We supply CNC lathes to small subcontract shops that can't staff a night shift. We want a machine tending robot cell to sell with them: a six-axis arm, one belt for blanks and one for finished parts, on one base.

1. Volume is 150 cells a year. It is a middle-priced product.
2. The cell is at most 3.8 m long and 0.95 m wide. Its fixed housing is at most 1.8 m high, and the whole weighs at most 1,200 kg.
3. The arm carries 20 kg on an ISO 9409-1-40-4-M6 tool flange. It reaches at least 1.5 m from its vertical axis to its wrist, and repeats within 0.1 mm.
4. Blanks are round, 105 to 110 mm in diameter, up to 90 mm tall and 7 kg. They lie loose, without trays, across a width of 450 mm. Each belt holds 90 kg.
5. The machine's door opens once per part: the finished part comes out and the blank goes in on the same visit.
6. The operator loads and empties the cell while the arm works, and stays out of its space.
7. The site gives 400 V three-phase at 16 A, and air at 6 bar through 8 mm hose.
8. Coolant mist is normal. Electrical cabinets are to IP54.
9. Stops and guarding meet performance level d of ISO 13849-1. The site fences the far side and the arm's end; the open side is ours to guard. Loss of air or power must drop neither part nor arm.
10. The arm keeps its axis positions for two years in store without mains.
11. The cell is bolted to a concrete floor that may be 5 mm out of level.
12. The maker is a machining and sheet metal works. This volume pays for no dies or moulds, and its deburring tumbler takes only small pieces.

# The design

**What the load asks of the arm**

A double gripper of about 4 kg with a blank and a finished part makes 4 + 2 × 7 = 18 kg, inside the 20 kg. The worst pose is the arm stretched level. The parts sit 143 mm ahead of the flange, which is 85 mm ahead of the bend axis; with the gripper, the 18 kg centre at about 137 mm. I calculate with 20 kg at 130 mm, which loads the bend axis harder: 20 × 0.215 = 4.3 kg m against 18 × 0.222 = 4.0 kg m. Link masses are estimates.

- Shoulder: the load gives 20 × 9.81 × 1.71 m = 336 Nm. Forearm and wrist (35 kg at 1.25 m), elbow (33 kg at 0.7 m) and lower arm (56 kg at 0.3 m) add 429, 227 and 165 Nm. The sum is 1,157 Nm.
- Elbow: 198 Nm from the load and 189 Nm from the forearm, 387 Nm in all.
- Bend: 20 × 9.81 × 0.215 = 42 Nm.

**Belts one above the other, and a tower over them**

Side by side, two 450 mm belts with 30 mm of rail on each side need 2 × 510 = 1,020 mm, which breaks the width limit. So I stack them, 305 mm apart. The lower belt starts 335 mm further forward, which leaves its front open for the arm to lay parts down from above. Both run out at the far end, where the operator stands with the tower between him and the arm.

A separate floor cabinet as deep as mine, 644 mm, would stretch the 3.47 m cell to 4.11 m. The cabinet therefore sits in the tower, above the belts. The roof reaches forward as a canopy, and carries a camera over the front of the upper belt, with three lamps around it. Trays would locate the blanks without a camera, but the brief rules them out. The camera hangs from the welded roof frame, so it doesn't move with the ceiling sheet.

**Six drives, and where their weight goes**

| Axis | Motor and reduction | Rated | Needed |
|---|---|---|---|
| Swing | 2.5 kW, 126:1 | 880 Nm | acceleration |
| Shoulder | 2.5 kW, 161:1 | 1,160 Nm | 1,157 Nm |
| Elbow | 1.1 kW, 141:1 | 412 Nm | 387 Nm |
| Roll | 0.4 kW, 52:1 | 58 Nm | 42 Nm and the hand |
| Bend | 0.4 kW, 80:1 | 44 Nm | 42 Nm and the hand |
| Turn | 0.4 kW, 50:1 | 21 Nm | 7.9 Nm, one blank 115 mm off axis |

The stretched arm has 20 × 1.87² + 35 × 1.41² + 33 × 0.85² + 56 × 0.5² = 177 kg m² about the swing axis. The 2,400 Nm peak would bring that alone to 175°/s in about 0.23 s; rotor, gears and swing frame add to it. The first reducer's main bearing, rated for a tilting moment of 3,920 Nm, carries the arm.

Motors 5 and 6 could sit in the wrist. They would add 25 Nm at the elbow and save about 9 Nm of shafts, which uses most of the remaining reserve. They stay in the elbow and drive two concentric shafts, mitre gears and toothed belts. The price is that roll also turns bend, and both turn the flange; the controller has to cancel that.

**Castings where the shape is closed, sheet where it is flat**

Foot, swing frame, lower arm, forearm and wrist are sand cast in ductile iron and milled. Patterns and core boxes suit 150 a year; dies don't. The forearm's neck is only 72 mm across, and in aluminium it would sag 170/70 = 2.4 times as far. The elbow housing, rear cover and gear case are bulky and far from the shoulder, so they are A356. Most machined faces get 3 mm of stock.

The spur gears are 16MnCr5, hobbed, case hardened and ground on their flanks to grade 5. That needs a gear grinder. The roll gearhead slides 0.5 mm, so its pinion is set free of play. The gearhead's own 3 arcmin, divided by 94/18, is 0.04 mm at 228 mm from the roll axis.

**Stopping a full turn without a full-turn obstacle**

A fixed block would cost the swing part of its ±180°. Instead a pin under the swing frame pushes a small dog over against a block on the foot. The pin is 25 mm of 42CrMo4. At a flow stress of 800 MPa it bends at 25³/6 × 800 = 2,080 Nm, and 30° of bending takes 1,090 J. The runaway arm brings ½ × 177 × 3.05² = 820 J; the drive pushes on with 2,400 Nm while the pin gives some 19 mm at a radius of 186 mm, which adds 245 J. The 25 J left for rotor, gears and swing frame are too few to rely on: their energy must be worked out, the pin made thicker, and the margin tested. After such a blow the pin is renewed.

**Holding and moving the parts**

Two three-jaw units stand back to back, so one visit exchanges the part. Springs close them with 330 N a jaw and air opens them. At a friction of 0.15 they hold 3 × 330 × 0.15 = 148 N against a 7 kg blank's 69 N, which limits how hard the arm may accelerate. At full stretch the swing's peak can ask for 7 × 1.87 × 2,400 / 177 = 178 N and throw the part. Before release the springs must be made stronger and the hardest stop gentler, brakes included, until the grip has a twofold reserve; the larger cylinders must keep the load within 4.3 kg m about the bend axis.

The belts are 500 mm wide. A motor beside the belt would stand in the operator's way at the loading end, so each has a drum motor. Its 15 Nm on a 42 mm radius pulls 357 N; 90 kg sliding at a friction of 0.3 needs 265 N. Both rollers are crowned, and guards close the nips.

**Base, sheets and sealing**

Stopping the arm sideways can put the shoulder's 2,900 Nm peak into the base. The cell's weight resists with at most 1,020 × 9.81 × 0.305 = 3,050 Nm, which leaves almost no reserve, so twelve hollow M20 feet each take an M10 floor anchor. The frame is welded from 60 mm square and 60 × 40 mm flat bar, and the arm's pad is faced after welding.

Covers, rails and cabinet are laser cut, folded where needed, and powder coated. Pieces too large for the tumbler get their edges brushed by hand, 0.2 to 0.5 mm. Shims take up 2 mm between welded frame and covers. The cabinet's seams are welded. Its panel and upper door close on 10 mm foam squeezed to 7 mm; air passes filters, and cables pass membranes.

**Lines that twist instead of slide**

Fifteen lines rise through the hollow swing reducer. They have 810 mm free between saddle and gland, so half a turn twists them by 222° a metre. A conduit with a clamp on each link takes those for the elbow and beyond onward in free loops. Floor cables run under the deck and plug into a box behind the foot.

**Building and servicing it**

Base, tower and conveyors are built first, and the conveyors slide through the tower from the arm's end. The pedestal then goes under them from the side, and the drip tray slides into its hooks from the operator's end. The wrist is assembled on the bench, joined to forearm and gear case, and hung on the arm. Motors 4 to 6 are under the rear cover and motor 3 comes out through a side cover. The backup cell changes from outside the foot.

**Check against the brief**

- Size: met, 3.47 × 0.86 m over drip tray, scanner and pendant holder, and 1.60 m high.
- Mass: met by estimate, 1,020 kg.
- Payload: to be tested at full stretch, where the shoulder's 3 Nm of rated reserve is less than the error of the estimated masses; long holds there are to be avoided. The elbow's 25 Nm of reserve, 6%, rests on the same masses. So the links must be weighed, and lightened or given stronger drives if they ask for more. The other axes hold 20 kg by estimate, with its centre up to 130 mm ahead of the flange; the bend axis then has only about 1 Nm to spare, so the hand must be weighed too.
- Reach: met, 150 + 700 + 803 = 1,653 mm.
- Repeatability: to be tested.
- Flange: screw circle, threads, dowel hole and centring recess met. The recess is drawn at 25.00 mm, and the standard's H7 runs from 25.000 to 25.021 mm; the 25.05 mm bore is on the back, for the reducer's pilot.
- Blanks: size met. The jaws span 100 to 116 mm, and 100 mm is free under the entry beam. An open finger reaches 13 to 16 mm outside the blank, so it strikes a neighbour that touches there. The fingers must be made thinner and be turned into the gaps by the camera's program; picking blanks that touch is then to be tested.
- Belt load: drive met by the sum above; friction to be tested. The strength of beds and rails under 90 kg a belt is still to be worked out.
- One visit: met. Loading from outside: met by the layout; whether a hand can reach the arm through the tower is to be tested. ISO 13857 asks for 850 mm even behind openings 120 mm high. Left open, the mouths would be 194 and 210 mm high, so an apron and a plate bring both down to 120 mm, 30 mm above a blank, with the entry beam 20 mm under its mouth. Another plate closes the gap under the lower belt; beside the rails, slots of 31 mm stay open. The tower is 2,090 − 1,240 = 850 mm long, and a safe limit, not yet set in the controller, must keep the hand ahead of it.
- Supply: met, 4.5 kW or about 6.5 A; air enters by an 8 mm fitting.
- IP54 and performance level d: to be tested. Two-channel stops and a laser scanner are provided; their level has yet to be calculated from the parts' failure data, and the scanner's field from the arm's stopping time.
- Loss of air or power: at rest springs hold the part and brakes hold the arm, to be tested; not met in a hard stop, which can throw the part.
- Storage: met by calculation, 17 Ah / 0.75 mA = 22,700 h, or 2.6 years.
- Floor: met. A foot run out by 10 mm keeps 21 mm of thread.
- Tooling: met, no dies or moulds.
- Price: not costed; parts and hours must be added up before the cell is offered.

Weak spots that stay open: the wrist axes have no mechanical stops, so the controller's limits must be proven to spare hoses and leads; and finished parts come out only 341 mm above the floor, on which the buyer is still to be asked.

A drip tray on the deck, beside the cables that go down through it, would miss the outer 60 mm on each side of the belt, and all of it beyond the tower. Coolant there makes the operator's floor slippery, so the tray hangs in six hooks under the lower conveyor, above those cables, and a screw on each side holds it to the last pair. It is 556 mm wide and reaches 30 mm past the belt's end. Ahead of the pedestal, coolant still falls on the deck, away from the operator. From there it can run to the floor on the open side, so a second tray has to be added.

The firmer grip that I ask for before release is not in the model yet: it still has the weaker springs, the smaller cylinders and the hard stop. The thicker swing pin, the thinner fingers and the second tray are not in it either.

design.py (build123d, millimetres) builds the pieces and their assembly, and ends with product, the parts list, where each made piece names the folder of its shop programs. Its other words: bodies: what moves as one, the first standing still; joins: how the copies of a body hold; joints: a tree, each at 0 in the pose drawn; stops: copies that meet at the end of a range; couples: gears, screws, belts and cables; followers: pushed along until they touch; cables: drawn only; order: each copy with the way it comes from, and how far; show: about six seconds of the product at work; stands: false if it is held, hung or bolted down; mounted: what a wall, door or bench holds; carries: the load of its use; yearly: how many are made in a year; spec: the ratings, loads, sizes and flows of such a product; drives: what moves each axis; tools: tool points with their payload; tolerances: datums, sizes and fits that matter, by piece. Part 1 of 6:

FILE: design.py
"""Machine tending cell: a six-axis arm, a camera tower and two belts on one base."""

import functools
import math
from bisect import bisect
from itertools import accumulate
from typing import NamedTuple

from build123d import *


# ---- Axes of the arm, and the angles at which it stands
PAD_TOP = 92
SHOULDER_X, SHOULDER_Z = 150, 445
LOWER_LENGTH, ELBOW_RISE, FORE_LENGTH, HAND_LENGTH = 700, 115, 795, 85
SHOULDER_ANGLE, ELBOW_ANGLE, BEND_ANGLE = -21, 38, 73
STOCK = 3  # on the machined faces of castings
LEAD = 0.5  # lead-in chamfers
EDGE_BREAK = (0.2, 0.5)  # the cut edges of covers, rails and castings that a hand meets are brushed by so much before their coat, and drawn square
PRESS, SLIP = 0.01, 0.02  # interference of bearings in their seats, and play of keyed hubs
DRIVE_FIT = 0.04  # interference of the stop pins in their reamed holes, H7/s6
SLOT_PLAY = 1  # of the second dowel of a pair along its slot


class Servo(NamedTuple):
    side: int
    length: int
    flange: int
    pilot: int
    shaft: int
    shaft_length: int
    holes: int  # half the side of the square of screws
    screw: int


class Key(NamedTuple):
    width: int
    height: int
    depth: float  # in the hub
    length: int


class Cycloid(NamedTuple):
    body: int
    behind: int
    flange: int
    flange_thick: int
    output: int
    ahead: int


# ---- Motors, reducers and gears
LARGE = Servo(120, 196, 12, 100, 22, 42, 48, 8)
MEDIUM = Servo(86, 132, 10, 70, 16, 32, 32, 6)
SMALL = Servo(60, 122, 8, 50, 12, 38, 25, 5)
SHOULDER_GEAR = Cycloid(170, 30, 226, 20, 150, 40)
ELBOW_GEAR = Cycloid(124, 42, 156, 12, 100, 26)
SWING_RATIO, SHOULDER_RATIO, ELBOW_RATIO, GEARHEAD_RATIO, BEND_RATIO, TURN_RATIO = 36, 161, 141, 10, 80, 50
SWING_MODULE, SWING_PINION, SWING_WHEEL = 2, 24, 84
ROLL_MODULE, ROLL_PINION, ROLL_WHEEL = 1.5, 18, 94
MITRE_MODULE, MITRE_LARGE, MITRE_SMALL = 1.5, 32, 20
MOTOR_MODULE, MOTOR_TEETH, MOTOR_GEAR_WIDE, MOTOR_GEAR_HUB = 1.5, 30, 8, 7  # from motors 5 and 6 to their shafts, 1:1
BACKLASH, ROLL_BACKLASH = 0.04, 0.01  # by which each gear's teeth are thinned
FLANK_STOCK, GEAR_GRADE = 0.12, 5  # the flanks of all spur gears are ground after hardening, to this grade of ISO 1328
PINION_WIDE, PINION_HUB, WHEEL_PILOT = 20, 9, 84
HUB_SCREWS, GRUB = {22: (5, 8), 12: (4, 5)}, 4  # set screws of the pinions by shaft: thread, length; and of pulleys and mitre gears
PULLEY_TEETH, PULLEY_D, PULLEY_WIDE, TIMING_THICK = 24, 37.4, 13, 1.2  # T5
GEARHEAD_LENGTH, GEARHEAD_FLANGE, GEARHEAD_SHIFT = 55, 8, 0.5  # it slides toward the roll wheel, and is screwed down where the tightest tooth runs without play
MOTOR_O_RINGS = {LARGE: (104, 2), MEDIUM: (74, 2), SMALL: (54, 1.5)}
KEYS = {12: Key(4, 4, 1.8, 10), 16: Key(5, 5, 2.3, 20), 22: Key(6, 6, 2.8, 30), 25: Key(8, 5, 2, 14)}  # DIN 6885 by shaft; the hollow 25 has the low form of part 3
CIRCLIPS = {10: (9.6, 1.1, 1, 13), 25: (23.9, 1.3, 1.2, 30), 100: (103.5, 3.15, 3, 87)}  # DIN 471 and 472 by shaft or bore: the groove's diameter and width, the ring's thickness and the diameter of its free edge
MARK_D = 3.5  # zero marks, which stand in line across a joint when its angle is 0

# ---- Foot and swing frame
FOOT_D, FOOT_HIGH, FOOT_DECK = 312, 148, 24
FOOT_BACK, FOOT_HALF, FOOT_BOLT, LUG_HIGH = -205, 125, 113, 26
PLATE_D, PLATE_THICK, PLATE_SEAT = 268, 5, 14
TRAY_TOP, TRAY_HALF, TRAY_SHEET, BOARD_X = 44, 62, 3, -80
BOARD_SIZE, BOARD_SPACER, LID_SPACER, LID_ENDS, LID_HALF = (150, 110, 1.6), 6, 20, (-195, 95), 70
BOX_BACK, BOX_WALL, BOX_Z, BOX_HIGH = -285, 6, 77, 146
SWING_Z, SWING_TOP, SWING_D, SWING_PILOT, SWING_O_RING = 204, 256, 254, 196, 198
CHAMBER_TOP, SWING_WHEEL_Z, SWING_WHEEL_WIDE = 240, 216, 16
MOTOR1_X = -SWING_MODULE * (SWING_PINION + SWING_WHEEL) / 2
DRUM_D, DRUM_WIDE = 232, 60
RIBS_X, DRAIN_AT = (-190, -170, -150), (80, -112, 220)
# A pin under the swing frame's nose lays a dog over against a block on the foot, and so stops a degree beyond each half turn.
# The pin is tough and made to bend, at 2100 Nm or 55 kN: 30 degrees of it take the 820 J of the stretched and loaded arm, and the drive's push. It is then drawn and renewed
SWING_PIN, SWING_PIN_SEAT, SWING_STOP_X = (25, 102), 50, 186
DOG_X, DOG_LENGTH, DOG_WIDE, DOG_THICK, DOG_HUB, DOG_BUSH, DOG_SWING = -140, 60, 20, 20, 32, 18, 34
DOG_PLAY = 1  # the bush is longer than the dog by more than the plate's thickness strays
BLOCK_RADII, BLOCK_FRONT, BLOCK_HALF, BLOCK_DOWEL = (108, 171), -100, 86, (16, 40)  # the block backs the dog right up to where the pin strikes

# ---- The harness in axis 1. Each line: diameter, and radius and angle of its place in the bundle. Six motors' power; six resolver cables, two hoses and the jaw switches' lead
POWER = [(10, 12.6, 90), (10, 12.6, 270), *((d, 5.4, 45 + 90 * k) for k, d in enumerate((8, 7, 7, 7)))]
THIN = [(4, 11.4, angle) for angle in (52, -53, 31, 10, -11, -32, 201, 180, 159)]
BUNDLE_WIDE, BUNDLE_HIGH, SADDLE_AT, SADDLE_LENGTH, SADDLE_THICK = 27, 35.2, (-178, -25), 20, 2.5
GLAND_D, GLAND_Z, GLAND_HIGH, GLAND_SPREAD = 68, 250, 16, 1.4  # in the gland each line has a bore of its own
COWL_D, COWL_WALL, COWL_Z, COWL_HIGH, COWL_REACH, COWL_FOOT = 82, 3, 263, 42, 20, 7

# ---- Lower arm. Rows: along it, across it, from its outer to its inner face, fullness, parting
ARM_PARTING = -130
ARM_ROWS = [(v, -w, w, outer, inner, (4, 6), ARM_PARTING) for v, w, outer, inner in (
    (-146, 130, -147, -68), (20, 129, -148, -68), (200, 112, -158, -69), (330, 96, -168, -93),
    (450, 83, -177, -110), (600, 74, -186, -115), (690, 74, -188, -116), (774, 74, -188, -116))]
ARM_ENDS = dict(start=(130, "z"), end=(74, "z"), at=Plane.ZX)
ARM_WALL = 11
SHOULDER_CAP_Y, SHOULDER_CAP_D, ELBOW_CAP_Y, ELBOW_CAP_D = -154, 196, -192, 124
SHOULDER_WEB, ELBOW_WEB, SHOULDER_RECESS = 20, 16, 8
STOP_PIN, STOP_PIN_SEAT = (25, 90), 38  # tough like the swing's: it bends under a runaway arm, and is then drawn and renewed
SHOULDER_STOP = (140, -22)  # a buffer on a pin, at this radius and angle, meets the swing frame's column at both ends of the range

# ---- The conduit on the far side: where it is clamped on the swing frame and on the lower arm
CONDUIT_D, CONDUIT_BEND, CONDUIT_Y, FITTING_BEND = 34, 102, 150, 30
CONDUIT_CLAMP, CLAMP_X, CLAMP_Z, HARNESS_PLATE = (71, 30, 58), 36, 410, 8
STAY_FOOT, STAY_TIP, STAY_ALONG, STAY_HALF, STAY_FLANGE, STAY_SHEET = (10, -88), 130, 345, 36, 42, 3

# ---- Elbow. Rows: along the forearm, from underside to top, half width
HOUSING_BACK, HOUSING_FRONT, HOUSING_SIDE, HOUSING_WALL = -120, 82, -98, 8
MOTOR_PLATE, ELBOW_DRAFT = 10, 2.5
NOSE_BACK, NOSE_FRONT = HOUSING_FRONT + MOTOR_PLATE, 203
REAR_SECTION, FRONT_SECTION = (-103, 248, 91), (-70, 257, 104)
HOUSING_ROWS = [(HOUSING_BACK - STOCK, *REAR_SECTION), (-60, -112, 253, 92), (0, -114, 256, 92), (32, -106, 257, 92), (52, -95, 257, 97), (68, -84, 257, 103), (HOUSING_FRONT + STOCK, *FRONT_SECTION)]
COVER_ROWS = [(-203, -52, 104, 56), (-195, -72, 152, 72), (-178, -87, 208, 83), (-152, -97, 239, 88), (HOUSING_BACK + STOCK, *REAR_SECTION)]
COVER_ROOM = [(-195, -44, 96, 49), (-187, -64, 142, 63), (-170, -79, 196, 75), (-148, -88, 227, 80), (HOUSING_BACK + STOCK + 1, -93, 238, 82)]
NOSE_ROWS = [(NOSE_BACK - STOCK, *FRONT_SECTION, 5), (110, -62, 255, 102, 5), (140, -28, 247, 93, 4), (172, 12, 226, 81, 3), (NOSE_FRONT + STOCK, 45, 187, 70, 2)]
NOSE_ROOM = [(NOSE_BACK - STOCK - 1, -45, 234, 81, 5), (115, -22, 230, 79, 4.5), (141, 18, 222, 76, 4)]
FAR_FACE, FITTING_AT, FITTING_LEG, HOSE_HOLE, HOSE_BORE = 105, (32, 195), 50, (-70, 92, 110), 14
SERVICE_BORE, SERVICE_FLATS, SERVICE_D, SERVICE_SHEET = 118, 90, 146, 3  # motor 3 comes out this way
COVER_FLANGE, NOSE_FLANGE = 12, 16
BUFFER_AT, BUFFER_PIN, BUFFER_PIN_SEAT = (151, -101, 57), (20, 65), 21  # the buffer meets the lower arm's flank
MOTOR4_Z, MOTOR5_Y = ROLL_MODULE * (ROLL_PINION + ROLL_WHEEL) / 2, MOTOR_MODULE * MOTOR_TEETH
ROLL_WHEEL_X, ROLL_WHEEL_WIDE, ROLL_HUB, ROLL_BEARINGS = 122, 16, 70, (142, 174)
ROLL_SEAT = 99.95  # P7, fitted warm: the aluminium grips the rings up to 70 C
GEAR5_X, GEAR6_X = 112, NOSE_BACK + 1
SEAL_RING_D, SEAL_RING_PLAY, HUB_CORD = 80, 0.04, 1.5  # the roll seal runs on a hardened and ground ring, with an O-ring under it

# ---- Forearm and wrist
FORE_BACK, FORE_FRONT, FORE_FLANGE, WRIST_D = 204, 560, 14, 128
FORE_NECK, WRIST_PILOT = 88, 64
FORE_OUTLINE = [(FORE_BACK - STOCK, 67), (240, 62), (285, 53), (330, 46), (410, 39), (500, 36), (532, 38)]  # along it, radius
WRIST_BACK, CROSS_X, CHEEK_IN, CHEEK_OUT = FORE_FRONT - FORE_LENGTH, -120, 38.5, 58
CHEEK_R, CHEEK_BACK_R, COVER_HIGH = 68, 52, 28
TILT_HALF, TILT_NOSE, FLANGE_X = 36, 40, 70
CLOCK_PIN, CLOCK_PIN_OUT = 12, 5  # a pilot centres tilt housing and tool flange; one dowel, pressed into each on the bench, slides into the reducer and clocks it
FLANGE_RECESS, ADAPTER_PILOT = (25.05, 4), 24.92  # the play on each 25 mm pilot lets the dowel beside it enter
SLEEVE_D, SLEEVE_FLANGE, PULLEY_Y = 54, 6, 69
# Shafts: diameter, from and to of each step. The lip seals run on the thickest, which is induction hardened and plunge ground there
OUTER_SHAFT = ((25 + PRESS / 2, 109, 139), (28, 139, 614), (25 + PRESS / 2, 614, 648))
INNER_SHAFT = ((12 + PRESS / 2, 86, 108), (14, 108, 649), (12 + PRESS / 2, 649, 705), (10 + PRESS / 2, 705, 713))
STUB_SHAFT = ((12 + PRESS / 2, 12, 42), (14, 42, CHEEK_OUT), (12 + PRESS / 2, CHEEK_OUT, 82))
OUTER_LAND, INNER_LAND, STUB_LAND = (195, 613), (108.5, 120), (48, CHEEK_OUT - 0.5)  # from and to of the hardened lengths
OUTER_BORE, BUSH_X = 16, 390  # the bush keeps the inner shaft from whirling
OUTER_KEYS, INNER_KEYS, STUB_KEYS = (119.5, 639.5), (100.5, 656), (20, 75)
FRONT_BEARING_X, FORK_BOSS = INNER_SHAFT[-1][1], -76
TENSIONER_AT, TENSIONER_D, TENSIONER_THROW = (-68, 20), 30, 3  # an eccentric roller on the back of each wrist belt

# ---- Gripper
ADAPTER_HIGH, BRACKET_HEAD, GRIP_Z, TONGUE, TONGUE_D, BRACKET_SIDE = 42, 80, 143, 16, 88, 56
GRIPPER_D, GRIPPER_HIGH, JAW_TOP, JAW_STROKE = 96, 44, 47, 8
FINGER_SCREWS, FINGER_THICK, FINGER_GRIP, FINGER_SEAT = (24, 38), 15, 58, 15  # for blanks of 102 to 114 mm

# ---- Base
BASE_FRONT, BASE_BACK, BASE_HALF, DECK_TOP, CORNER = -570, 2090, 355, 80, 48
DECK_SHEET, DECK_SEAM, SKIRT = 3, 557, 74
BEAM, CROSS_BEAM, BEAM_Y, BEAM_FRONT, BEAM_BACK = 60, 40, 305, -537, 2088
DECK_UNDER = DECK_TOP - DECK_SHEET
LEVEL_X, REAR_LEVEL_Y, LEVEL_HIGH = (-517, 25, 510, 602, 1181), 150, 48
LEVEL_LOCK = 10  # a hollow screw is jammed on each levelled foot with 25 kN, so that the threads have no play; the anchor's head bears on it
DECK_SCREWS_X = (-400, 400, 720, 1700)
ARM_PLATE, FLOOR_CABLES, FLOOR_Z = (400, 40), (10, 50, 90), 39
ANCHORS_Y, RISER_AT = (-255, -220, 220, 255), (1860, 236)
BRACKET_THICK = 4
SCANNER_X, SCANNER_HOLE = 626, (-255, 112)  # its cable: where it goes down, and how high it leaves

# ---- Tower
TOWER_FRONT, ROOF_FRONT, ROOF_TOP, ROOF_HIGH, SHEET = 1240, 560, 1600, 80, 2  # the tower is 850 long, which keeps an arm put through its mouths from the robot
POST, POST_FOOT, ROOF_BEAM, TUBE_WALL = 40, 10, 70, 5
FIT_GAP, COVER_HOLE = 2, 7  # covers and conveyors go on the welded frame with this play, which shims take up, and wide holes
POST_Y = BASE_HALF - SHEET - POST / 2
POSTS_X = (TOWER_FRONT + SHEET + POST / 2, BASE_BACK - SHEET - FIT_GAP - POST / 2)
POST_TOP = ROOF_TOP - SHEET - ROOF_BEAM
TIE_HOLE_Z = POST_TOP + ROOF_BEAM / 2
LINER_Y = POST_Y - POST / 2 - SHEET
CABINET_FRONT, CABINET_WING, CABINET_FLOOR, GEAR_PLATE_X, GEAR_SHEET = 1435, 128, 840, 1720, 4
DOORS = ((1340, 1640, 835, 1228), (1700, 2025, 110, 462), (-280, 280, 1060, 1490))  # from, to, bottom, top
LOCKS = ((1610, 1030), (1730, 270))
WALL_SCREWS_Z, ROOF_SCREWS_X, CEILING_SCREWS_X = (180, 560, 900, 1440), (760, 1400, 1980), (680, 940, 1200)
STRIP_X, STRIP_LENGTH, STRIP_Z = 1915, 320, 1567
STATION_Z, EYE_X, SPARE_EYE_Z, EYE_HOLE = 992, 1380, 732, 18.4  # the plugged hole above takes the upper beam where blanks ride on pallets, which must pass together under the entry beam, 100 over the belt
MOUTHS_Z = (461, 766)  # the tops of the tower's mouths at the operator's end, 120 over the belts
ENTRY_EYE, EYE_THREAD, EYE_POST = (BASE_BACK + 60, MOUTHS_Z[1] - 20), 12, 4  # the beam before the tower's mouth
BUSH_D, TIE_HOLES_Y = 14, (-180, -60, 0, 180)  # cable ways
CAMERA_X, CAMERA_SIZE, CAMERA_BRACKET, LIGHTS = 1150, (64, 64, 45), 10, ((860, 0), (1130, 180), (1130, -180))
# The cabinet is sealed to IP54: its sheets are welded along their seams, its back panel and doors close on foam, and air and cables pass filters and membranes
CABINET_BACK, RIM_SHEET, RIM_OPENING = 2079, 4, (296, 857, 1503)  # half its width, bottom and top
PANEL_FLANGE = 20  # along the back panel's top and bottom, which it keeps straight against the foam
FOAM, DOOR_FOAM, FOAM_WIDE, FOAM_FITTED = 10, 8, 12, 7  # the gaskets are drawn unsqueezed
SERVICE_WINDOW, COLLAR_BAND = (1442, 1564, 890, 1180), 20  # behind the upper door
DOOR_EDGE, DOOR_LIP, HINGE_STRIP, HINGE_LENGTH, HINGE_LEAF = 12, 6, 10, 340, 1.5  # the back door is a shallow pan that closes over a raised lip
VENT_D, FILTER_MAT, FILTER_SIZE = 112, (118, 10), (124, 124, 18)
# Leads through the cabinet's sides: diameter, place along it and height. Those to the floor turn down in the far wall
CABLE_WINDOW, WALL_EARTH, FLOOR_DROP_Y, FLOOR_LEAD_Z = (1780, 1940, 1050, 1170), (1820, 1150), 333, 1110
EYE_LEADS, DRUM_LEADS = [(4, x, 1078) for x in (1790, 1798, 1846)], [(6, x, 1090) for x in (1826, 1814)]
FLOOR_LEADS = {"scanner": (5, 1926), "motors": (20, 1888), "board": (8, 1868), "jaw switches": (4, 1906), "hose 1": (4, 1912), "hose 2": (4, 1918)}
TOP_LEADS = [(1910, 0), (1925, -60), (1933, 180), (1941, -180), (STRIP_X, -190)]  # through its top, to camera, lamps and status light

# ---- Conveyors: front tip, rear tip, height of the rollers, number of slots
LOWER_BELT, UPPER_BELT = (740, 2870, 296, 10), (1075, 2660, 601, 7)
RAIL_Y, RAIL_HIGH, RAIL_FLANGE, RAIL_SHEET, END_LENGTH = 280, 100, 25, 4, 190
END_THICK, AXLE_IN, TONGUE_LENGTH, END_SCREWS = 10, 45, 95, (38, 83)
TAKE_UP, TENSION_SCREW = (-4, 24), 60  # the end plates' travel: 1.3 % of the longer belt
CROWN, CROWN_LENGTH = 1.4, 125  # both rollers taper toward their ends, which centres the belt
GUARD_THICK, GUARD_LENGTH = 12, 124  # guards close the nips beside the belt to 4 mm
ROLLER_D, ROLLER_LENGTH, BELT_WIDE, BELT_THICK, AXLE_D = 84, 506, 500, 3, 20
DRUM_AXLE, DRUM_BORE, KEEPER = 25, 6.5, (16, 64, 4)  # the drum motor's axle is hollow for its cable, and lies on flats behind a keeper
EYE_RISE = 15  # of the counting beams over their belts
EYES_Z = [z + ROLLER_D / 2 + BELT_THICK + EYE_RISE for _, _, z, _ in (LOWER_BELT, UPPER_BELT)]
UPRIGHT = (80, 20, 2)
AXLE_HALF = RAIL_Y + 2
UPRIGHTS_X, PEDESTAL_X, MOUNT_Z = (1312, 2378), 990, 268
BAR, BAR_IN, SLOT_IN = (20, 75), 300, 345
BED_SHEET, BED_IN, BED_HALF = 3, AXLE_IN + 28, BELT_WIDE / 2 + 2
CLIPS_X, CLIP_HIGH = ((1945, 2445), (1942, 2240)), 20
DRIP_TRAY, HOOKS_X, HOOK_LOW = (1110, 2900, 278, 23), (1340, 2000, 2620), 28  # the tray's front, back, half width and height; its hooks reach so far below the lower rails
HOOK_HOLE = 14  # over the tray's underside: it is screwed to the last pair of hooks
CROSS_BEAMS_X, ROOF_CROSS_X = (-440, DECK_SEAM, PEDESTAL_X + 75, *POSTS_X), (640, *POSTS_X)

PITCH = {3: 0.5, 4: 0.7, 5: 0.8, 6: 1, 8: 1.25, 10: 1.5, 12: 1.75, 16: 2, 20: 2.5}
CLEAR = {3: 3.4, 4: 4.5, 5: 5.5, 6: 6.6, 8: 9, 10: 11, 12: 13.5, 16: 17.5}
HEAD = {3: 5.5, 4: 7, 5: 8.5, 6: 10, 8: 13, 10: 16, 12: 18, 16: 24}
WAYS = {"+X": (1, 0, 0), "-X": (-1, 0, 0), "+Y": (0, 1, 0), "-Y": (0, -1, 0), "+Z": (0, 0, 1), "-Z": (0, 0, -1)}


# ---------------------------------------------------------------- places and patterns
def facing(way, x=0, y=0, z=0):
    """A place whose z looks that way."""
    return Plane((x, y, z), x_dir=(0, 1, 0) if "X" in way else (1, 0, 0), z_dir=WAYS[way]).location


def ring(place, d, count, start=0, step=None):
    return [place * Rot(0, 0, start + k * (step or 360 / count)) * Pos(d / 2, 0, 0) for k in range(count)]


def grid(place, us, vs):
    return [place * Pos(u, v, 0) for u in us for v in vs]


def corners(place, u, v=None):
    return grid(place, (-u, u), (-(v or u), v or u))


def round_rim(way, x, spots):
    """Pairs of places (y, z, angle) on a rim; their x looks out of it."""
    return [Plane((x, side * y, z), x_dir=(0, side * math.cos(math.radians(a)), math.sin(math.radians(a))), z_dir=WAYS[way]).location for y, z, a in spots for side in (-1, 1)]


def raised(places, height):
    return [p * Pos(0, 0, height) for p in places]


def flipped(places):
    return [p * Rot(180, 0, 0) for p in places]


def within(frame, places):
    return [frame * p for p in places]


def seen_from(place, places):
    return within(place.inverse(), places)


ORIGIN = Location()
FOOT = Pos(0, 0, PAD_TOP)
LOWER = FOOT * Pos(SHOULDER_X, 0, SHOULDER_Z) * Rot(0, SHOULDER_ANGLE, 0)
ELBOW = LOWER * Pos(0, 0, LOWER_LENGTH) * Rot(0, ELBOW_ANGLE, 0)
FORE = ELBOW * Pos(0, 0, ELBOW_RISE)
WRIST = FORE * Pos(FORE_LENGTH, 0, 0)
TILT = WRIST * Rot(0, BEND_ANGLE, 0)
TOOL = TILT * Pos(HAND_LENGTH, 0, 0) * Rot(0, 90, 0)

# Seats of the drives, each in the frame of the link that carries it
REDUCER1_SEAT, BOX_SEAT = Pos(0, 0, FOOT_HIGH), facing("-X", FOOT_BACK, 0, BOX_Z)
MOTOR1_SEAT = facing("-Z", MOTOR1_X, 0, SWING_TOP)
REDUCER2_SEAT = facing("-Y", SHOULDER_X, 0, SHOULDER_Z)
MOTOR2_SEAT = facing("-Y", SHOULDER_X, DRUM_WIDE, SHOULDER_Z)
REDUCER3_SEAT = facing("-Y", y=HOUSING_SIDE)
MOTOR3_SEAT = REDUCER3_SEAT * Pos(0, 0, -ELBOW_GEAR.behind)
SERVICE_SEAT, FITTING_SEAT, BUFFER_SEAT = facing("+Y", y=FAR_FACE), facing("+Y", FITTING_AT[0], FAR_FACE, FITTING_AT[1]), facing("-Y", *BUFFER_AT)
GEARHEAD_SEAT = facing("+X", HOUSING_FRONT, 0, ELBOW_RISE + MOTOR4_Z)
MOTOR4_SEAT = GEARHEAD_SEAT * Pos(0, 0, -GEARHEAD_LENGTH) * Rot(0, 0, 90)
MOTOR5_SEAT, MOTOR6_SEAT = (facing("+X", HOUSING_FRONT, y, ELBOW_RISE) * Rot(0, 0, -90) for y in (MOTOR5_Y, -MOTOR5_Y))
REDUCER5_SEAT = facing("-Y", y=CHEEK_OUT)
REDUCER6_SEAT = facing("+X", TILT_NOSE)
SHOULDER_FACE = facing("-Y", y=-SHOULDER_GEAR.ahead)
ELBOW_FACE = facing("-Y", 0, HOUSING_SIDE - ELBOW_GEAR.ahead, LOWER_LENGTH)
SLEEVE_SEATS = [facing("+Y", CROSS_X), facing("-Y", CROSS_X), facing("-Y")]
CHEEKS = [facing("+Y", y=CHEEK_OUT), facing("-Y", y=-CHEEK_OUT)]
GRIPPER_SEATS = [facing("-Y", 0, -TONGUE / 2, GRIP_Z), facing("+Y", 0, TONGUE / 2, GRIP_Z) * Rot(0, 0, 180)]
FORK_SEAT = facing("+X", FORK_BOSS)
SWING_STOP_SEAT, DOG_SEAT = facing("-Z", SWING_STOP_X, 0, SWING_Z), Pos(DOG_X, 0, FOOT_HIGH)
SHOULDER_STOP_SEAT = Rot(0, SHOULDER_STOP[1], 0) * facing("+Y", 0, SHOULDER_RECESS - SHOULDER_GEAR.ahead, SHOULDER_STOP[0])
HARNESS_PLATE_SEAT, STAY = facing("+Y", CLAMP_X, DRUM_WIDE, CLAMP_Z), Pos(0, 0, STAY_ALONG)
STAY_SEAT = facing("+Y", *STAY_FOOT, STAY_ALONG + 28)
RIB_FOOT, RIB_FOOT_HIGH, ARM_BOSS = facing("-Y", 16, -147, 117), 12, facing("-Y", 30, -171, 565)
CLAMP_SEATS = HARNESS_PLATE_SEAT * Pos(0, 0, HARNESS_PLATE), facing("+Y", STAY_TIP, CONDUIT_Y - CONDUIT_CLAMP[2] / 2, STAY_ALONG + 25)
TRAY, BOARD_SEAT = facing("-Z", z=TRAY_TOP), Pos(BOARD_X, 0, TRAY_TOP + BOARD_SPACER)
LID = Pos(0, 0, TRAY_TOP + BOARD_SPACER + BOARD_SIZE[2] + LID_SPACER)
SADDLE, GLAND_SEAT = LID * Pos(*SADDLE_AT, TRAY_SHEET), Pos(0, 0, GLAND_Z)

# Screw patterns: each place lies in the joint face and looks toward the screw's head
FOOT_BOLTS = corners(ORIGIN, FOOT_BOLT)
FOOT_DOWELS = grid(ORIGIN, (-180,), (-100, 100))
FOOT_SLOT = (FOOT_DOWELS[1] * Rot(180, 0, 90), 10, 14)  # place, width, depth
# Holes by which castings are screwed down for milling
FOOT_CLAMPS, SWING_CLAMPS, CLAMP_HOLE = ring(ORIGIN, 120, 3), grid(ORIGIN, (29,), (-107, 107)), 6.6
HOUSING_CLAMPS = {"+Y": corners(SERVICE_SEAT, 10, SERVICE_FLATS / 2 + 6.5), "-Y": corners(REDUCER3_SEAT, 45, 16),
                  "-X": grid(facing("-X", HOUSING_BACK), (-72, 72), (-180, -95)), "+X": grid(facing("+X", HOUSING_FRONT), (-45, 45), (-25, 40))}
CARRIER_SCREWS = ring(facing("-Z"), 160, 24, 7.5)
PLATE_SCREWS = ring(facing("-Z", z=PLATE_SEAT), 250, 5)
BLOCK_SCREWS, BLOCK_DOWELS = [Pos(x, side * y) for x, y in ((-143, 48), (-128, 72)) for side in (-1, 1)], grid(ORIGIN, (-122,), (-38, 38))
SADDLE_SCREWS, COWL_SCREWS = grid(ORIGIN, (0,), (-22, 22)), grid(Pos(0, -50, SWING_TOP + STOCK), (-20, 20), (0,))
BOX_SCREWS, TRAY_SCREWS = corners(BOX_SEAT, 107, 54), grid(facing("-X", FOOT_BACK, 0, 24), (-48, 48), (0,))
CASE_SCREWS = ring(facing("-Z", z=SWING_Z), 230, 11, 210, 30)
WHEEL_SCREWS = ring(ORIGIN, 72, 6)
REDUCER2_SCREWS, SHOULDER_SCREWS = ring(ORIGIN, 200, 16), ring(ORIGIN, 116, 12)
REDUCER3_SCREWS, ELBOW_SCREWS = ring(ORIGIN, 140, 12, 15), ring(ORIGIN, 74, 10)
SHOULDER_CAP, ELBOW_CAP = facing("-Y", y=SHOULDER_CAP_Y), facing("-Y", 0, ELBOW_CAP_Y, LOWER_LENGTH)
SHOULDER_CAP_SCREWS, ELBOW_CAP_SCREWS = ring(ORIGIN, 176, 4, 45), ring(ORIGIN, 110, 4, 45)
COVER_SCREWS = round_rim("-X", HOUSING_BACK, ((72, -62, -25), (79, 36, 0), (78, 136, 0), (60, 222, 45)))
NOSE_SCREWS = round_rim("+X", HOUSING_FRONT, ((52, -54, -80), (93, 85, 0), (91, 178, 5), (46, 244, 85)))
# Plugs to fill and drain the oil baths of axes 1 and 2, of the gear case and of the wrist
SWING_PLUGS, SWING_DRAIN = [Pos(-52, -71, SWING_TOP), *grid(facing("+Y", SHOULDER_X, DRUM_WIDE, SHOULDER_Z), (0,), (-73, 73))], facing("-Y", *DRAIN_AT)
CASE_PLUGS, WRIST_PLUGS = [facing("+Y", 118, 99, 150), facing("+Y", 102, 101, 0)], [Pos(-193, 0, 65), facing("-Z", -193, 0, -65)]
ELBOW_PLUGS = [facing(way, 0, side * ELBOW_GEAR.flange / 2, ELBOW_GEAR.flange_thick / 2) for way, side in (("+Y", 1), ("-Y", -1))]  # and the elbow's reducer, in the rim of its flange
NOSE_DOWELS = grid(facing("+X", HOUSING_FRONT), (-93, 93), (130,))
HOUSING_SLOT, CASE_SLOT = (NOSE_DOWELS[1], 6, 10), (NOSE_DOWELS[1] * Pos(0, 0, MOTOR_PLATE) * Rot(180, 0, 0), 6, 10)
ROLL_SCREWS = ring(ORIGIN, 56, 8)
WRIST_SCREWS = ring(facing("-X", FORE_FRONT), 106, 8, 22.5)
SLEEVE_SCREWS = ring(Pos(0, 0, CHEEK_OUT), 63, 4, 45)
TENSIONER = Pos(*TENSIONER_AT)
TENSIONER_SCREW = TENSIONER * Pos(TENSIONER_THROW, 0)
GEARHEAD_SCREWS = corners(facing("-Z"), 36, 20)
SERVICE_SCREWS, FITTING_SCREWS, CLAMP_SCREWS = ring(ORIGIN, 133, 6, 30), grid(ORIGIN, (-28, 28), (0,)), grid(ORIGIN, (-26, 26), (0,))
HARNESS_PLATE_SCREWS, STAY_SCREWS = grid(ORIGIN, (38,), (-66, -30)), grid(ORIGIN, (-17, 17), (0,))
REDUCER5_SCREWS, TILT_SCREWS, TILT_DOWEL = ring(facing("-Z"), 90, 8, 22.5), ring(ORIGIN, 30, 6), ring(ORIGIN, 38, 1, 30)
REDUCER6_SCREWS, FLANGE_SCREWS, FLANGE_DOWEL = ring(ORIGIN, 60, 8, 22.5), ring(ORIGIN, 37, 8, 22.5), ring(ORIGIN, 37, 1, 180)
CHEEK_SCREWS = grid(ORIGIN, (-150,), (-30, 30)) + grid(ORIGIN, (-56,), (-50, 50)) + [Pos(59, 0, 0)]
TOOL_SCREWS, TOOL_DOWEL = ring(ORIGIN, 40, 4, 45), [Pos(20, 0, 0)]  # ISO 9409-1-40-4-M6
GRIPPER_SCREWS, JAWS = ring(ORIGIN, 72, 3, 60), ring(ORIGIN, 0, 3)
BOARD_SCREWS = corners(ORIGIN, 69, 49)
RESOLVER_PLUGS, SUPPLY_PLUG, CELL_PLUG = [(x, y) for y in (-44, 44) for x in (-30, 4, 38)], (-62, 28), (-62, -28)
CELL_SEAT, CELL_SCREWS, CELL_BORE, CELL = facing("-X", BOX_BACK, -84, 58), corners(ORIGIN, 19), 38, (34.2, 61.5)  # the backup cell, IEC size D, is changed from outside
SOCKETS = [facing("-X", BOX_BACK, y, z) for y, z in ((-10, 56), (72, 56), (-52, 108))]
KEYPAD = facing("-X", BOX_BACK, 52, 108)
SOCKET_SCREWS, SOCKET_BORE, HOOD = grid(ORIGIN, (-32, 32), (0,)), 36, (54, 40, 32)
FEEDS, FEED_BORE = [Pos(BOX_BACK - 4 - HOOD[2] / 2, socket.position.Y - 8 * (k == 2), DECK_TOP) for k, socket in enumerate(SOCKETS)], 25  # the floor cables rise into the plugs


def motor_screws(size):
    return corners(facing("-Z"), size.holes)


# ---------------------------------------------------------------- features, used inside BuildPart
def turned(profile, place=ORIGIN, lead=0, mode=Mode.ADD):
    """Revolves (diameter, height) points about the place's z; lead chamfers the outside corners."""
    points = [Vector(d / 2, h) for d, h in profile]
    triples = list(zip(points[-1:] + points, points, points[1:] + points[:1]))
    way = sum(p.cross(q).Z for _, p, q in triples)
    outline = []
    for a, p, b in triples:
        square = abs((p - a).dot(b - p)) < 1e-6 and (p - a).cross(b - p).Z * way > 0
        if lead and square and p.X > 0 and min((a - p).length, (b - p).length) > 2 * lead:
            outline += [p + (a - p).normalized() * lead, p + (b - p).normalized() * lead]
        else:
            outline.append(p)
    with BuildSketch(Plane(place * Rot(90, 0, 0))) as half:
        Polygon(*outline, align=None)
    revolve(half.sketch, Axis(place), mode=mode)


def stepped(bore, *steps):
    """The profile of a round piece: a bore, and (diameter, from, to) for each step outside."""
    return [(bore, steps[0][1]), *(p for d, a, b in steps for p in ((d, a), (d, b))), (bore, steps[-1][2])]


def rod(d, start, end, places=(ORIGIN,), mode=Mode.ADD):
    add([p * Solid.make_cylinder(d / 2, end - start, Plane.XY.offset(start)) for p in places], mode=mode)


def boss(d, top_d, start, end, places=(ORIGIN,), mode=Mode.ADD):
    add([p * Solid.make_cone(d / 2, top_d / 2, end - start, Plane.XY.offset(start)) for p in places], mode=mode)


def pad(length, width, radius, start, end, place=ORIGIN, taper=0, mode=Mode.ADD):
    """A rounded rectangle, extruded along the place's z."""
    with BuildSketch(Plane(place).offset(start)) as outline:
        RectangleRounded(length, width, radius) if radius else Rectangle(length, width)
    extrude(outline.sketch, end - start, taper=taper, mode=mode)


def prism(points, start, end, place=ORIGIN, radius=0, taper=0, mode=Mode.ADD):
    with BuildSketch(Plane(place).offset(start)) as outline:
        Polygon(*points, align=None)
        if radius:
            fillet(outline.vertices(), radius)
    extrude(outline.sketch, end - start, taper=taper, mode=mode)


def faced(place):
    split(bisect_by=Plane(place), keep=Keep.BOTTOM)


def drilled(places, d, depth, above=0):
    rod(d, -depth, above, places, Mode.SUBTRACT)


def bored(place, d, depth, lead=LEAD):
    turned([(0, 0), (d + 2 * lead, 0), (d, -lead), (d, -depth), (0, -depth)], place, mode=Mode.SUBTRACT)


def blind(places, steps):
    """Holes of (diameter, depth) steps that end in the drill's point."""
    depths = [0, *(depth for _, depth in steps)]
    outline = [(0, 0, 0), *((d / 2, 0, -h) for k, (d, _) in enumerate(steps) for h in depths[k:k + 2]), (0, 0, -depths[-1] - 0.18 * steps[-1][0])]
    hole = Solid.revolve(Face(Wire.make_polygon(outline)), 360, Axis.Z)
    add([p * hole for p in places], mode=Mode.SUBTRACT)


def tap_drill(m):
    return round(m - PITCH[m] + 0.01, 1)


def tapped(places, m, depth):
    blind(places, [(m, depth), (tap_drill(m), depth + 2.5 * PITCH[m])])


def reamed(places, d, depth):
    blind(places, [(d, depth), (d - 0.2, depth + 1.5)])


def slotted(place, d, depth):
    """Takes the second dowel of a pair: close across, and free along the place's x, on which the first one lies."""
    with BuildSketch(Plane(place)) as slot:
        SlotCenterToCenter(2 * SLOT_PLAY, d)
    extrude(slot.sketch, -depth, mode=Mode.SUBTRACT)


def cleared(places, m, grip):
    """Clearance holes in the piece that lies under the screws' heads."""
    drilled(places, CLEAR[m], 0.5, grip + 0.5)


def tight(d):
    return round(d - PRESS, 2)


def marked(*places):
    drilled(places, MARK_D, 1.5, 3)


def key_on(shaft, start, end):
    key = KEYS[shaft]
    pad(key.height, key.width, 0, start, end, Pos(shaft / 2 + key.depth - 0.2 - key.height / 2, 0))


def keyed_bore(shaft, start, end, play=SLIP):
    key = KEYS[shaft]
    rod(shaft + play, start, end, mode=Mode.SUBTRACT)
    pad(shaft / 2 + key.depth, key.width, 0, start, end, Pos(shaft / 4 + key.depth / 2, 0), mode=Mode.SUBTRACT)


def key_seat(shaft, at):
    """Where a key lies in a shaft along z: the middle of the keyway's floor."""
    return Pos(shaft / 2 + KEYS[shaft].depth - 0.2 - KEYS[shaft].height, 0, at) * Rot(0, 90, 0)


def keyway(shaft, at):
    with BuildSketch(Plane(key_seat(shaft, at))) as slot:
        SlotOverall(KEYS[shaft].length, KEYS[shaft].width)
    extrude(slot.sketch, shaft, mode=Mode.SUBTRACT)


def circlip_groove(size, wall, way, place=ORIGIN):
    """From the wall that takes the ring's thrust, along z that way."""
    groove, width, _, free = CIRCLIPS[size]
    turned(stepped(min(groove, free), (max(groove, free), *sorted((wall, wall + way * width)))), place, mode=Mode.SUBTRACT)


def polar(r, angle):
    return Vector(r * math.cos(angle), r * math.sin(angle))


def flank(module, teeth, backlash):
    """(radius, half angle of the tooth) from root to tip of a 20 degree involute."""
    pitch = module * teeth / 2
    base, root, tip = pitch * math.cos(math.radians(20)), pitch - 1.25 * module, pitch + module
    involute = lambda r: math.tan(a := math.acos(min(1, base / r))) - a
    start = max(root, base)
    return [(r, (math.pi * module / 2 - backlash) / 2 / pitch + involute(pitch) - involute(r)) for r in (root, start, (start + tip) / 2, tip)]


def spur(module, teeth, start, end, backlash=BACKLASH):
    points, edges = flank(module, teeth, backlash), []
    for k in range(teeth):
        at = 2 * math.pi * k / teeth
        up, down = ([polar(r, at + side * half) for r, half in points] for side in (-1, 1))
        edges += [Edge.make_three_point_arc(*up[1:]), Edge.make_line(up[3], down[3]), Edge.make_three_point_arc(*down[1:])]
        edges += [Edge.make_line(*side[:2]) for side in (up, down) if points[1][0] > points[0][0]]
        edges.append(Edge.make_line(down[0], polar(points[0][0], at + 2 * math.pi / teeth - points[0][1])))
    extrude(Pos(0, 0, start) * Face(Wire(edges)), end - start, dir=(0, 0, 1))


def folded(outline, heights, thick, radius):
    """Sheet on z = 0 inside the anticlockwise outline; each edge with a height gets a flange that stands up."""
    points, reach = [Vector(p) for p in outline], radius + thick
    ways = [(b - a).normalized() for a, b in zip(points, points[1:] + points[:1])]
    inward = [Vector(-w.Y, w.X) for w in ways]
    base = []
    for k, p in enumerate(points):
        a, b = (p + inward[i] * reach * bool(heights[i]) for i in (k - 1, k))
        base.append(a + ways[k - 1] * ((b - a).cross(ways[k]).Z / ways[k - 1].cross(ways[k]).Z))
    prism(base, 0, thick)
    for k, height in enumerate(heights):
        if not height:
            continue
        after = (k + 1) % len(points)
        length = (base[after] - base[k]).length
        relief = [0.5 * bool(heights[i]) for i in (k - 1, after)]
        lap = [(radius * math.tan(math.radians(ways[k].get_angle(ways[i])) / 2) - 0.3) * bool(heights[i]) for i in (k - 1, after)]
        end = Plane(base[k], x_dir=inward[k], z_dir=ways[k])
        with BuildSketch(end.offset(relief[0])) as bend:
            with Locations((0, reach)):
                Circle(reach)
                Circle(radius, mode=Mode.SUBTRACT)
            Rectangle(reach, reach, align=(Align.MAX, Align.MIN), mode=Mode.INTERSECT)
        extrude(bend.sketch, length - sum(relief))
        pad(thick, height - reach, 0, -lap[0], length + lap[1], end.location * Pos(thick / 2 - reach, (height + reach) / 2))


def oblong(x0, x1, y0, y1):
    return [(x0, y0), (x1, y0), (x1, y1), (x0, y1)]


def cut_corners(x0, x1, half, corner=CORNER):
    """The outline of deck and roof, whose front corners are cut off."""
    return [(x0 + corner, -half), (x1, -half), (x1, half), (x0 + corner, half), (x0, half - corner), (x0, corner - half)]


# ---------------------------------------------------------------- lofted bodies
def section(x, y0, y1, z0, z1, n, mid, slope, side):
    """The outline across X at x: y0 to y1 wide at height mid, z0 to z1 high. n: 2 an ellipse, 3 full, 6 nearly square; (above, below) if they differ. Both halves lean in from mid by slope, the draft."""
    y, half, edges = (y0 + y1) / 2, (y1 - y0) / 2, []
    for high, power in zip((z1 - mid, z0 - mid), n if isinstance(n, tuple) else (n, n)):
        if abs(high) < 1e-6:
            edges.append(Edge.make_line((x, y1, mid), (x, y0, mid)))
            continue
        lean = min(slope * abs(high), 0.6 * half)
        turns = [k * math.pi / 400 for k in range(401)]
        rise = [abs(math.sin(t)) ** (2 / power) if 0 < k < 400 else 0 for k, t in enumerate(turns)]
        fine = [Vector(x, y + (half - lean * r) * math.copysign(abs(math.cos(t)) ** (2 / power), math.cos(t)), mid + high * r) for t, r in zip(turns, rise)]
        run = [0, *accumulate((b - a).length for a, b in zip(fine, fine[1:]))]
        spots = [(bisect(run, s := run[-1] * k / 12) - 1, s) for k in range(1, 12)]
        points = [fine[0], *(fine[i] + (fine[i + 1] - fine[i]) * ((s - run[i]) / (run[i + 1] - run[i])) for i, s in spots), fine[-1]]
        ways = [Vector(0, -lean, way * high).normalized() * (run[-1] / 12) for way in (1, -1)]
        edges.append(Edge.make_spline(points, ways, parameters=list(range(13)), scale=False))
    return Wire([edges[side < 0], Edge.make_line((x, y0, mid), (x, y1, mid))] if side else edges)


def rounded(s, depth, how):
    """Rows that close the end s over depth: a "dome", a barrel about "y" or "z" (which narrows at its tip, for draft), or "flat" with an edge of that radius."""
    x, y0, y1, z0, z1, n, mid = s
    y, out = (y0 + y1) / 2, []
    for f in (0.12, 0.2, 0.3, 0.4, 0.5, 0.6, 0.7, 0.8, 0.87, 0.93, 0.97, 0.99, 1):
        fy, fz = {"dome": (f, f), "y": (1, f), "z": (f, 1 - (1 - f) ** 4 * 1.3), "flat": (1, 1)}[how]
        edge = abs(depth) * (1 - f) * (how == "flat")
        out.append((x + depth * (1 - math.sqrt(1 - f * f)), y + (y0 - y) * fy + edge, y + (y1 - y) * fy - edge, mid + (z0 - mid) * fz + edge, mid + (z1 - mid) * fz - edge, n, mid))
    return out


def even(rows):
    """Rows at even steps, on curves that pass through the given ones and never overshoot them: a loft through uneven sections bulges."""
    flat = [(*r[:5], *(r[5] if isinstance(r[5], tuple) else (r[5], r[5])), r[6]) for r in rows]
    steps = [math.hypot(b[0] - a[0], max(abs(v - u) for u, v in zip(a[1:5], b[1:5]))) for a, b in zip(flat, flat[1:])]
    rates = [[(v - u) / h for u, v in zip(a, b)] for a, b, h in zip(flat, flat[1:], steps)]
    slopes = [rates[0], *([2 * p * q / (p + q) if p * q > 0 else 0 for p, q in zip(a, b)] for a, b in zip(rates, rates[1:])), rates[-1]]
    out, count = [], min(max(round(sum(steps) / 15), 20), 40)
    for i in range(count):
        s, k = i * sum(steps) / (count - 1), 0
        while k < len(steps) - 1 and s > steps[k]:
            s, k = s - steps[k], k + 1
        t, h = s / steps[k], steps[k]
        r = [(1 + 2 * t) * (1 - t) ** 2 * a + t * (1 - t) ** 2 * h * p + t * t * (3 - 2 * t) * b + t * t * (t - 1) * h * q for a, b, p, q in zip(flat[k], flat[k + 1], slopes[k], slopes[k + 1])]
        out.append((*r[:5], (r[5], r[6]), r[7]))
    return out


def laid(rows, wall, start, end, past):
    rows = [(*r[:5], r[5] if len(r) > 5 else 2.5, r[6] if len(r) > 6 else (r[3] + r[4]) / 2) for r in rows]
    if wall:
        slope = lambda k, i: (rows[min(k + 1, len(rows) - 1)][i] - rows[max(k - 1, 0)][i]) / (rows[min(k + 1, len(rows) - 1)][0] - rows[max(k - 1, 0)][0])
        rows = [(r[0], *(r[i] + wall * math.hypot(1, slope(k, i)) * (1 if i % 2 else -1) for i in range(1, 5)), *r[5:]) for k, r in enumerate(rows)]
    for way, how in ((1, start), (-1, end)):
        first, rest = (rows[0], rows[1:]) if way > 0 else (rows[-1], rows[-2::-1])
        first = (first[0] + way * (wall if how else -past * bool(wall)), *first[1:])
        rows = ((rounded(first, way * max(how[0] - wall, 1), how[1]) if how else [first]) + rest)[::way]
    return even(rows)


def body(rows, wall=0.0, start=None, end=None, side=0, past=1.0, draft=1.5, at=Plane.XY):
    """A smooth solid along X through rows (x, y0, y1, z0, z1, n, mid); n and mid may be left off; mid = z0 (a flat bottom) is for solid bodies with square or dome ends only.
    start, end: (depth, "dome", "y", "z" or "flat") closes that end inside the first or last x, round or with an edge radius, and the next row lies further in than depth; None cuts it square and leaves it open.
    With wall: the room inside, which runs past an open end. side: 1 or -1 gives only what lies above or below mid; a room then reaches 1 past it, so that a half shell is the one less the other. at: where X, Y and Z lie."""
    rows = [(*r[:6], r[6] - side * bool(wall)) for r in laid(rows, wall, start, end, past)]
    near = [(rows[max(k - 1, 0)], rows[min(k + 1, len(rows) - 1)]) for k in range(len(rows))]
    steep = [min(math.hypot(1, max(abs(b[1] - a[1]), abs(b[2] - a[2])) / (b[0] - a[0])), 4) for a, b in near]
    return Solid.make_loft([at * section(*r, math.tan(math.radians(draft)) * s, side) for r, s in zip(rows, steep)])


def elbow_body(rows, wall=0.0, past=1.0):
    """A body of the elbow, from rows of (x, underside, top, half width, fullness)."""
    return body([(x, low, high, -half, half, *(n or [5]), 0) for x, low, high, half, *n in rows], wall, past=past, draft=ELBOW_DRAFT, at=Plane.XZ)


# ---------------------------------------------------------------- castings of the arm: outer shape with stock, core, machined piece
@functools.cache
def foot_shape():
    top = FOOT_HIGH + STOCK
    with BuildPart() as shape:
        boss(FOOT_D + 6, FOOT_D - 6, -STOCK, top)
        fillet(shape.edges().sort_by(Axis.Z)[-1], 18)
        with BuildPart() as rear:
            pad(-FOOT_BACK + 5.5, 2 * FOOT_HALF + 7, 10, -STOCK, top, Pos((FOOT_BACK - 5.5) / 2, 0), taper=1.2)
            fillet(rear.edges().group_by(Axis.Z)[-1].filter_by(Axis.X), 5)
        boss(17, 11, -STOCK, FOOT_HIGH - 8, grid(ORIGIN, RIBS_X, (-FOOT_HALF, FOOT_HALF)))  # ribs
        boss(42, 50, LUG_HIGH + STOCK, top + 1, FOOT_BOLTS, Mode.SUBTRACT)
        boss(58, 55, -STOCK, LUG_HIGH + STOCK, FOOT_BOLTS)
        boss(18, 20, FOOT_HIGH - 7, top + 1, FOOT_CLAMPS, Mode.SUBTRACT)
    return shape.part


@functools.cache
def foot_core():
    deck = FOOT_HIGH - FOOT_DECK - STOCK
    with BuildPart() as core:
        turned([(0, -40), (198, -40), (204, -STOCK), (204, 36), (244, 44), (240, deck - 14), (212, deck), (82, deck), (82, FOOT_HIGH + STOCK), (78, FOOT_HIGH + 35), (0, FOOT_HIGH + 35)])
        pad(150, 80, 14, 0, -FOOT_BACK + 12, facing("-X", z=BOX_Z))
    return core.part


def make_foot():
    with BuildPart() as foot:
        add(foot_shape())
        add(foot_core(), mode=Mode.SUBTRACT)
        for face in (facing("-Z"), REDUCER1_SEAT, facing("-X", FOOT_BACK)):
            faced(face)
        bored(facing("-Z"), PLATE_D + 4, PLATE_SEAT)
        drilled([facing("-Z", z=PLATE_SEAT)], 230, 4)  # O-ring 220 x 5
        drilled(within(REDUCER1_SEAT, raised(CARRIER_SCREWS, FOOT_DECK)), 17, 0, STOCK + 1)
        bored(REDUCER1_SEAT, 90, FOOT_DECK + STOCK + 1)
        drilled(raised(FOOT_CLAMPS, FOOT_HIGH), CLAMP_HOLE, FOOT_DECK + STOCK + 1)
        cleared(within(REDUCER1_SEAT, CARRIER_SCREWS), 8, FOOT_DECK)
        cleared(FOOT_BOLTS, 16, LUG_HIGH)
        drilled(raised(FOOT_BOLTS, LUG_HIGH), 33, 0, STOCK + 1)
        tapped(PLATE_SCREWS, 6, 13)
        tapped(BOX_SCREWS, 6, 14)
        tapped(TRAY_SCREWS, 5, 11)
        reamed(flipped(FOOT_DOWELS[:1]), *FOOT_SLOT[1:])
        slotted(*FOOT_SLOT)
        tapped([DOG_SEAT, *raised(BLOCK_SCREWS, FOOT_HIGH)], 12, 20)
        reamed(raised(BLOCK_DOWELS, FOOT_HIGH), BLOCK_DOWEL[0], BLOCK_DOWEL[1] - DOG_THICK)
        marked(Pos(0, -SWING_D / 2 - 7, FOOT_HIGH))
    return foot.part

@functools.cache
def swing_shape():
    low, top, lean = SWING_Z - STOCK, SWING_TOP + STOCK, 2.6
    with BuildPart() as shape:
        rod(SWING_D, low - lean, top + lean)
        prism([(-174, -60), (-165, -66), (0, -66), (60, -52), (205, -34), (212, 0), (205, 34), (60, 52), (0, 66), (-165, 66), (-174, 60), (-177, 0)], low - lean, top + lean, radius=8)
        prism([(0, low - lean), (130, low), (130, top), (0, top + lean), (-130, top), (-130, low)], -220, 220, facing("+X"), mode=Mode.INTERSECT)
        add(body([(SWING_TOP - 8, 44, 194, -32, 60, 3.5, 0), (SWING_TOP + 14, 44, 196, -31, 60, 3.5, 0), (SWING_TOP + 44, 43, 208, -16, 58, 3.5, 0),
                  (SWING_TOP + 80, 42, 228, -6, 56, 4, 0), (SHOULDER_Z - 40, 46, 248, -5, 52, 4, 0)], at=Plane.ZX))
        turned([(0, -6), (DRUM_D - 1, -6), (DRUM_D, 0), (DRUM_D - 3, DRUM_WIDE - 16), (DRUM_D - 10, DRUM_WIDE - 7), (DRUM_D - 26, DRUM_WIDE - 2), (186, DRUM_WIDE - 1), (180, DRUM_WIDE + STOCK), (0, DRUM_WIDE + STOCK)],
               facing("+Y", SHOULDER_X, 0, SHOULDER_Z))
        boss(30, 24, -30, 0, [SWING_DRAIN])
        pad(96, 40, 14, 0, 60, facing("+Y", 122, 18, SWING_TOP + 42), taper=-3, mode=Mode.SUBTRACT)
    return shape.part


@functools.cache
def swing_core():
    with BuildPart() as core:  # the gear chamber
        turned([(0, SWING_Z - 45), (186, SWING_Z - 45), (186, CHAMBER_TOP - 4), (178, CHAMBER_TOP), (64, CHAMBER_TOP), (64, SWING_TOP + 40), (0, SWING_TOP + 40)])
        boss(20, 26, CHAMBER_TOP - 3, CHAMBER_TOP + 1, corners(Pos(MOTOR1_X, 0), LARGE.holes)[2:], Mode.SUBTRACT)  # keep the motor's screws out of the oil
        rod(64, SWING_Z + 6, SWING_TOP + 40, [Pos(MOTOR1_X, 0)])  # the pinion's pocket opens into the pilot's bore
    return core.part


@functools.cache
def shoulder_core():
    with BuildPart() as core:  # the seat of the shoulder's reducer and motor
        turned([(0, -DRUM_WIDE - 30), (88, -DRUM_WIDE - 30), (92, -DRUM_WIDE - STOCK), (92, 1 - SHOULDER_GEAR.behind), (SHOULDER_GEAR.body - 8, 1 - SHOULDER_GEAR.behind), (SHOULDER_GEAR.body - 8, 6), (SHOULDER_GEAR.body - 12, 36), (0, 36)], REDUCER2_SEAT)
    return core.part


def make_swing_frame():
    with BuildPart() as frame:
        add(swing_shape())
        add([swing_core(), shoulder_core()], mode=Mode.SUBTRACT)
        faced(facing("-Z", z=SWING_Z))
        bored(facing("-Z", z=SWING_Z), SWING_PILOT, 7)
        drilled([facing("-Z", z=CHAMBER_TOP)], 72, 8, 1)  # lip seal
        rod(GLAND_D, CHAMBER_TOP, GLAND_Z + GLAND_HIGH, mode=Mode.SUBTRACT)
        drilled(COWL_SCREWS, 14, 0, STOCK)
        tapped(COWL_SCREWS, 5, 10)
        tapped(CASE_SCREWS, 10, 20)
        pad(160, 260, 0, 0, 10, Pos(-44 - 80, 0, SWING_TOP), mode=Mode.SUBTRACT)
        bored(Pos(MOTOR1_X, 0, SWING_TOP), LARGE.pilot, 6)
        tapped(within(MOTOR1_SEAT, motor_screws(LARGE)), 8, 10)
        drilled([REDUCER2_SEAT], DRUM_D + 8, 0, 20)
        bored(REDUCER2_SEAT, SHOULDER_GEAR.body, SHOULDER_GEAR.behind + 2)
        tapped(within(REDUCER2_SEAT, REDUCER2_SCREWS), 8, 18)
        motor_face = MOTOR2_SEAT * Rot(180, 0, 0)
        drilled([motor_face], 196, 0, 10)
        bored(motor_face, LARGE.pilot, DRUM_WIDE)
        tapped(within(MOTOR2_SEAT, motor_screws(LARGE)), 8, 16)
        drilled(SWING_PLUGS, 10, 32)
        blind([SWING_DRAIN], [(10, 12), (tap_drill(10), 76)])
        tapped(within(HARNESS_PLATE_SEAT, HARNESS_PLATE_SCREWS), 6, 14)
        reamed([SWING_STOP_SEAT], SWING_PIN[0], SWING_PIN_SEAT)
        marked(facing("-Y", 0, -SWING_D / 2, SWING_Z + 10), facing("+X", SHOULDER_X + DRUM_D / 2, 8, SHOULDER_Z))
        drilled(raised(SWING_CLAMPS, SWING_Z), CLAMP_HOLE, 0, SWING_TOP - SWING_Z + 8)
    return frame.part


def arm_swelling(start, end, across, half, out_start, out_end):
    rows = [(v, across - half, across + half, out, ARM_PARTING + 8, 5, ARM_PARTING) for v, out in ((start, out_start), ((start + end) / 2, (out_start + out_end) / 2), (end, out_end))]
    return body(rows, start=(min(half, (end - start) / 3), "z"), end=(min(half, (end - start) / 3), "z"), at=Plane.ZX)
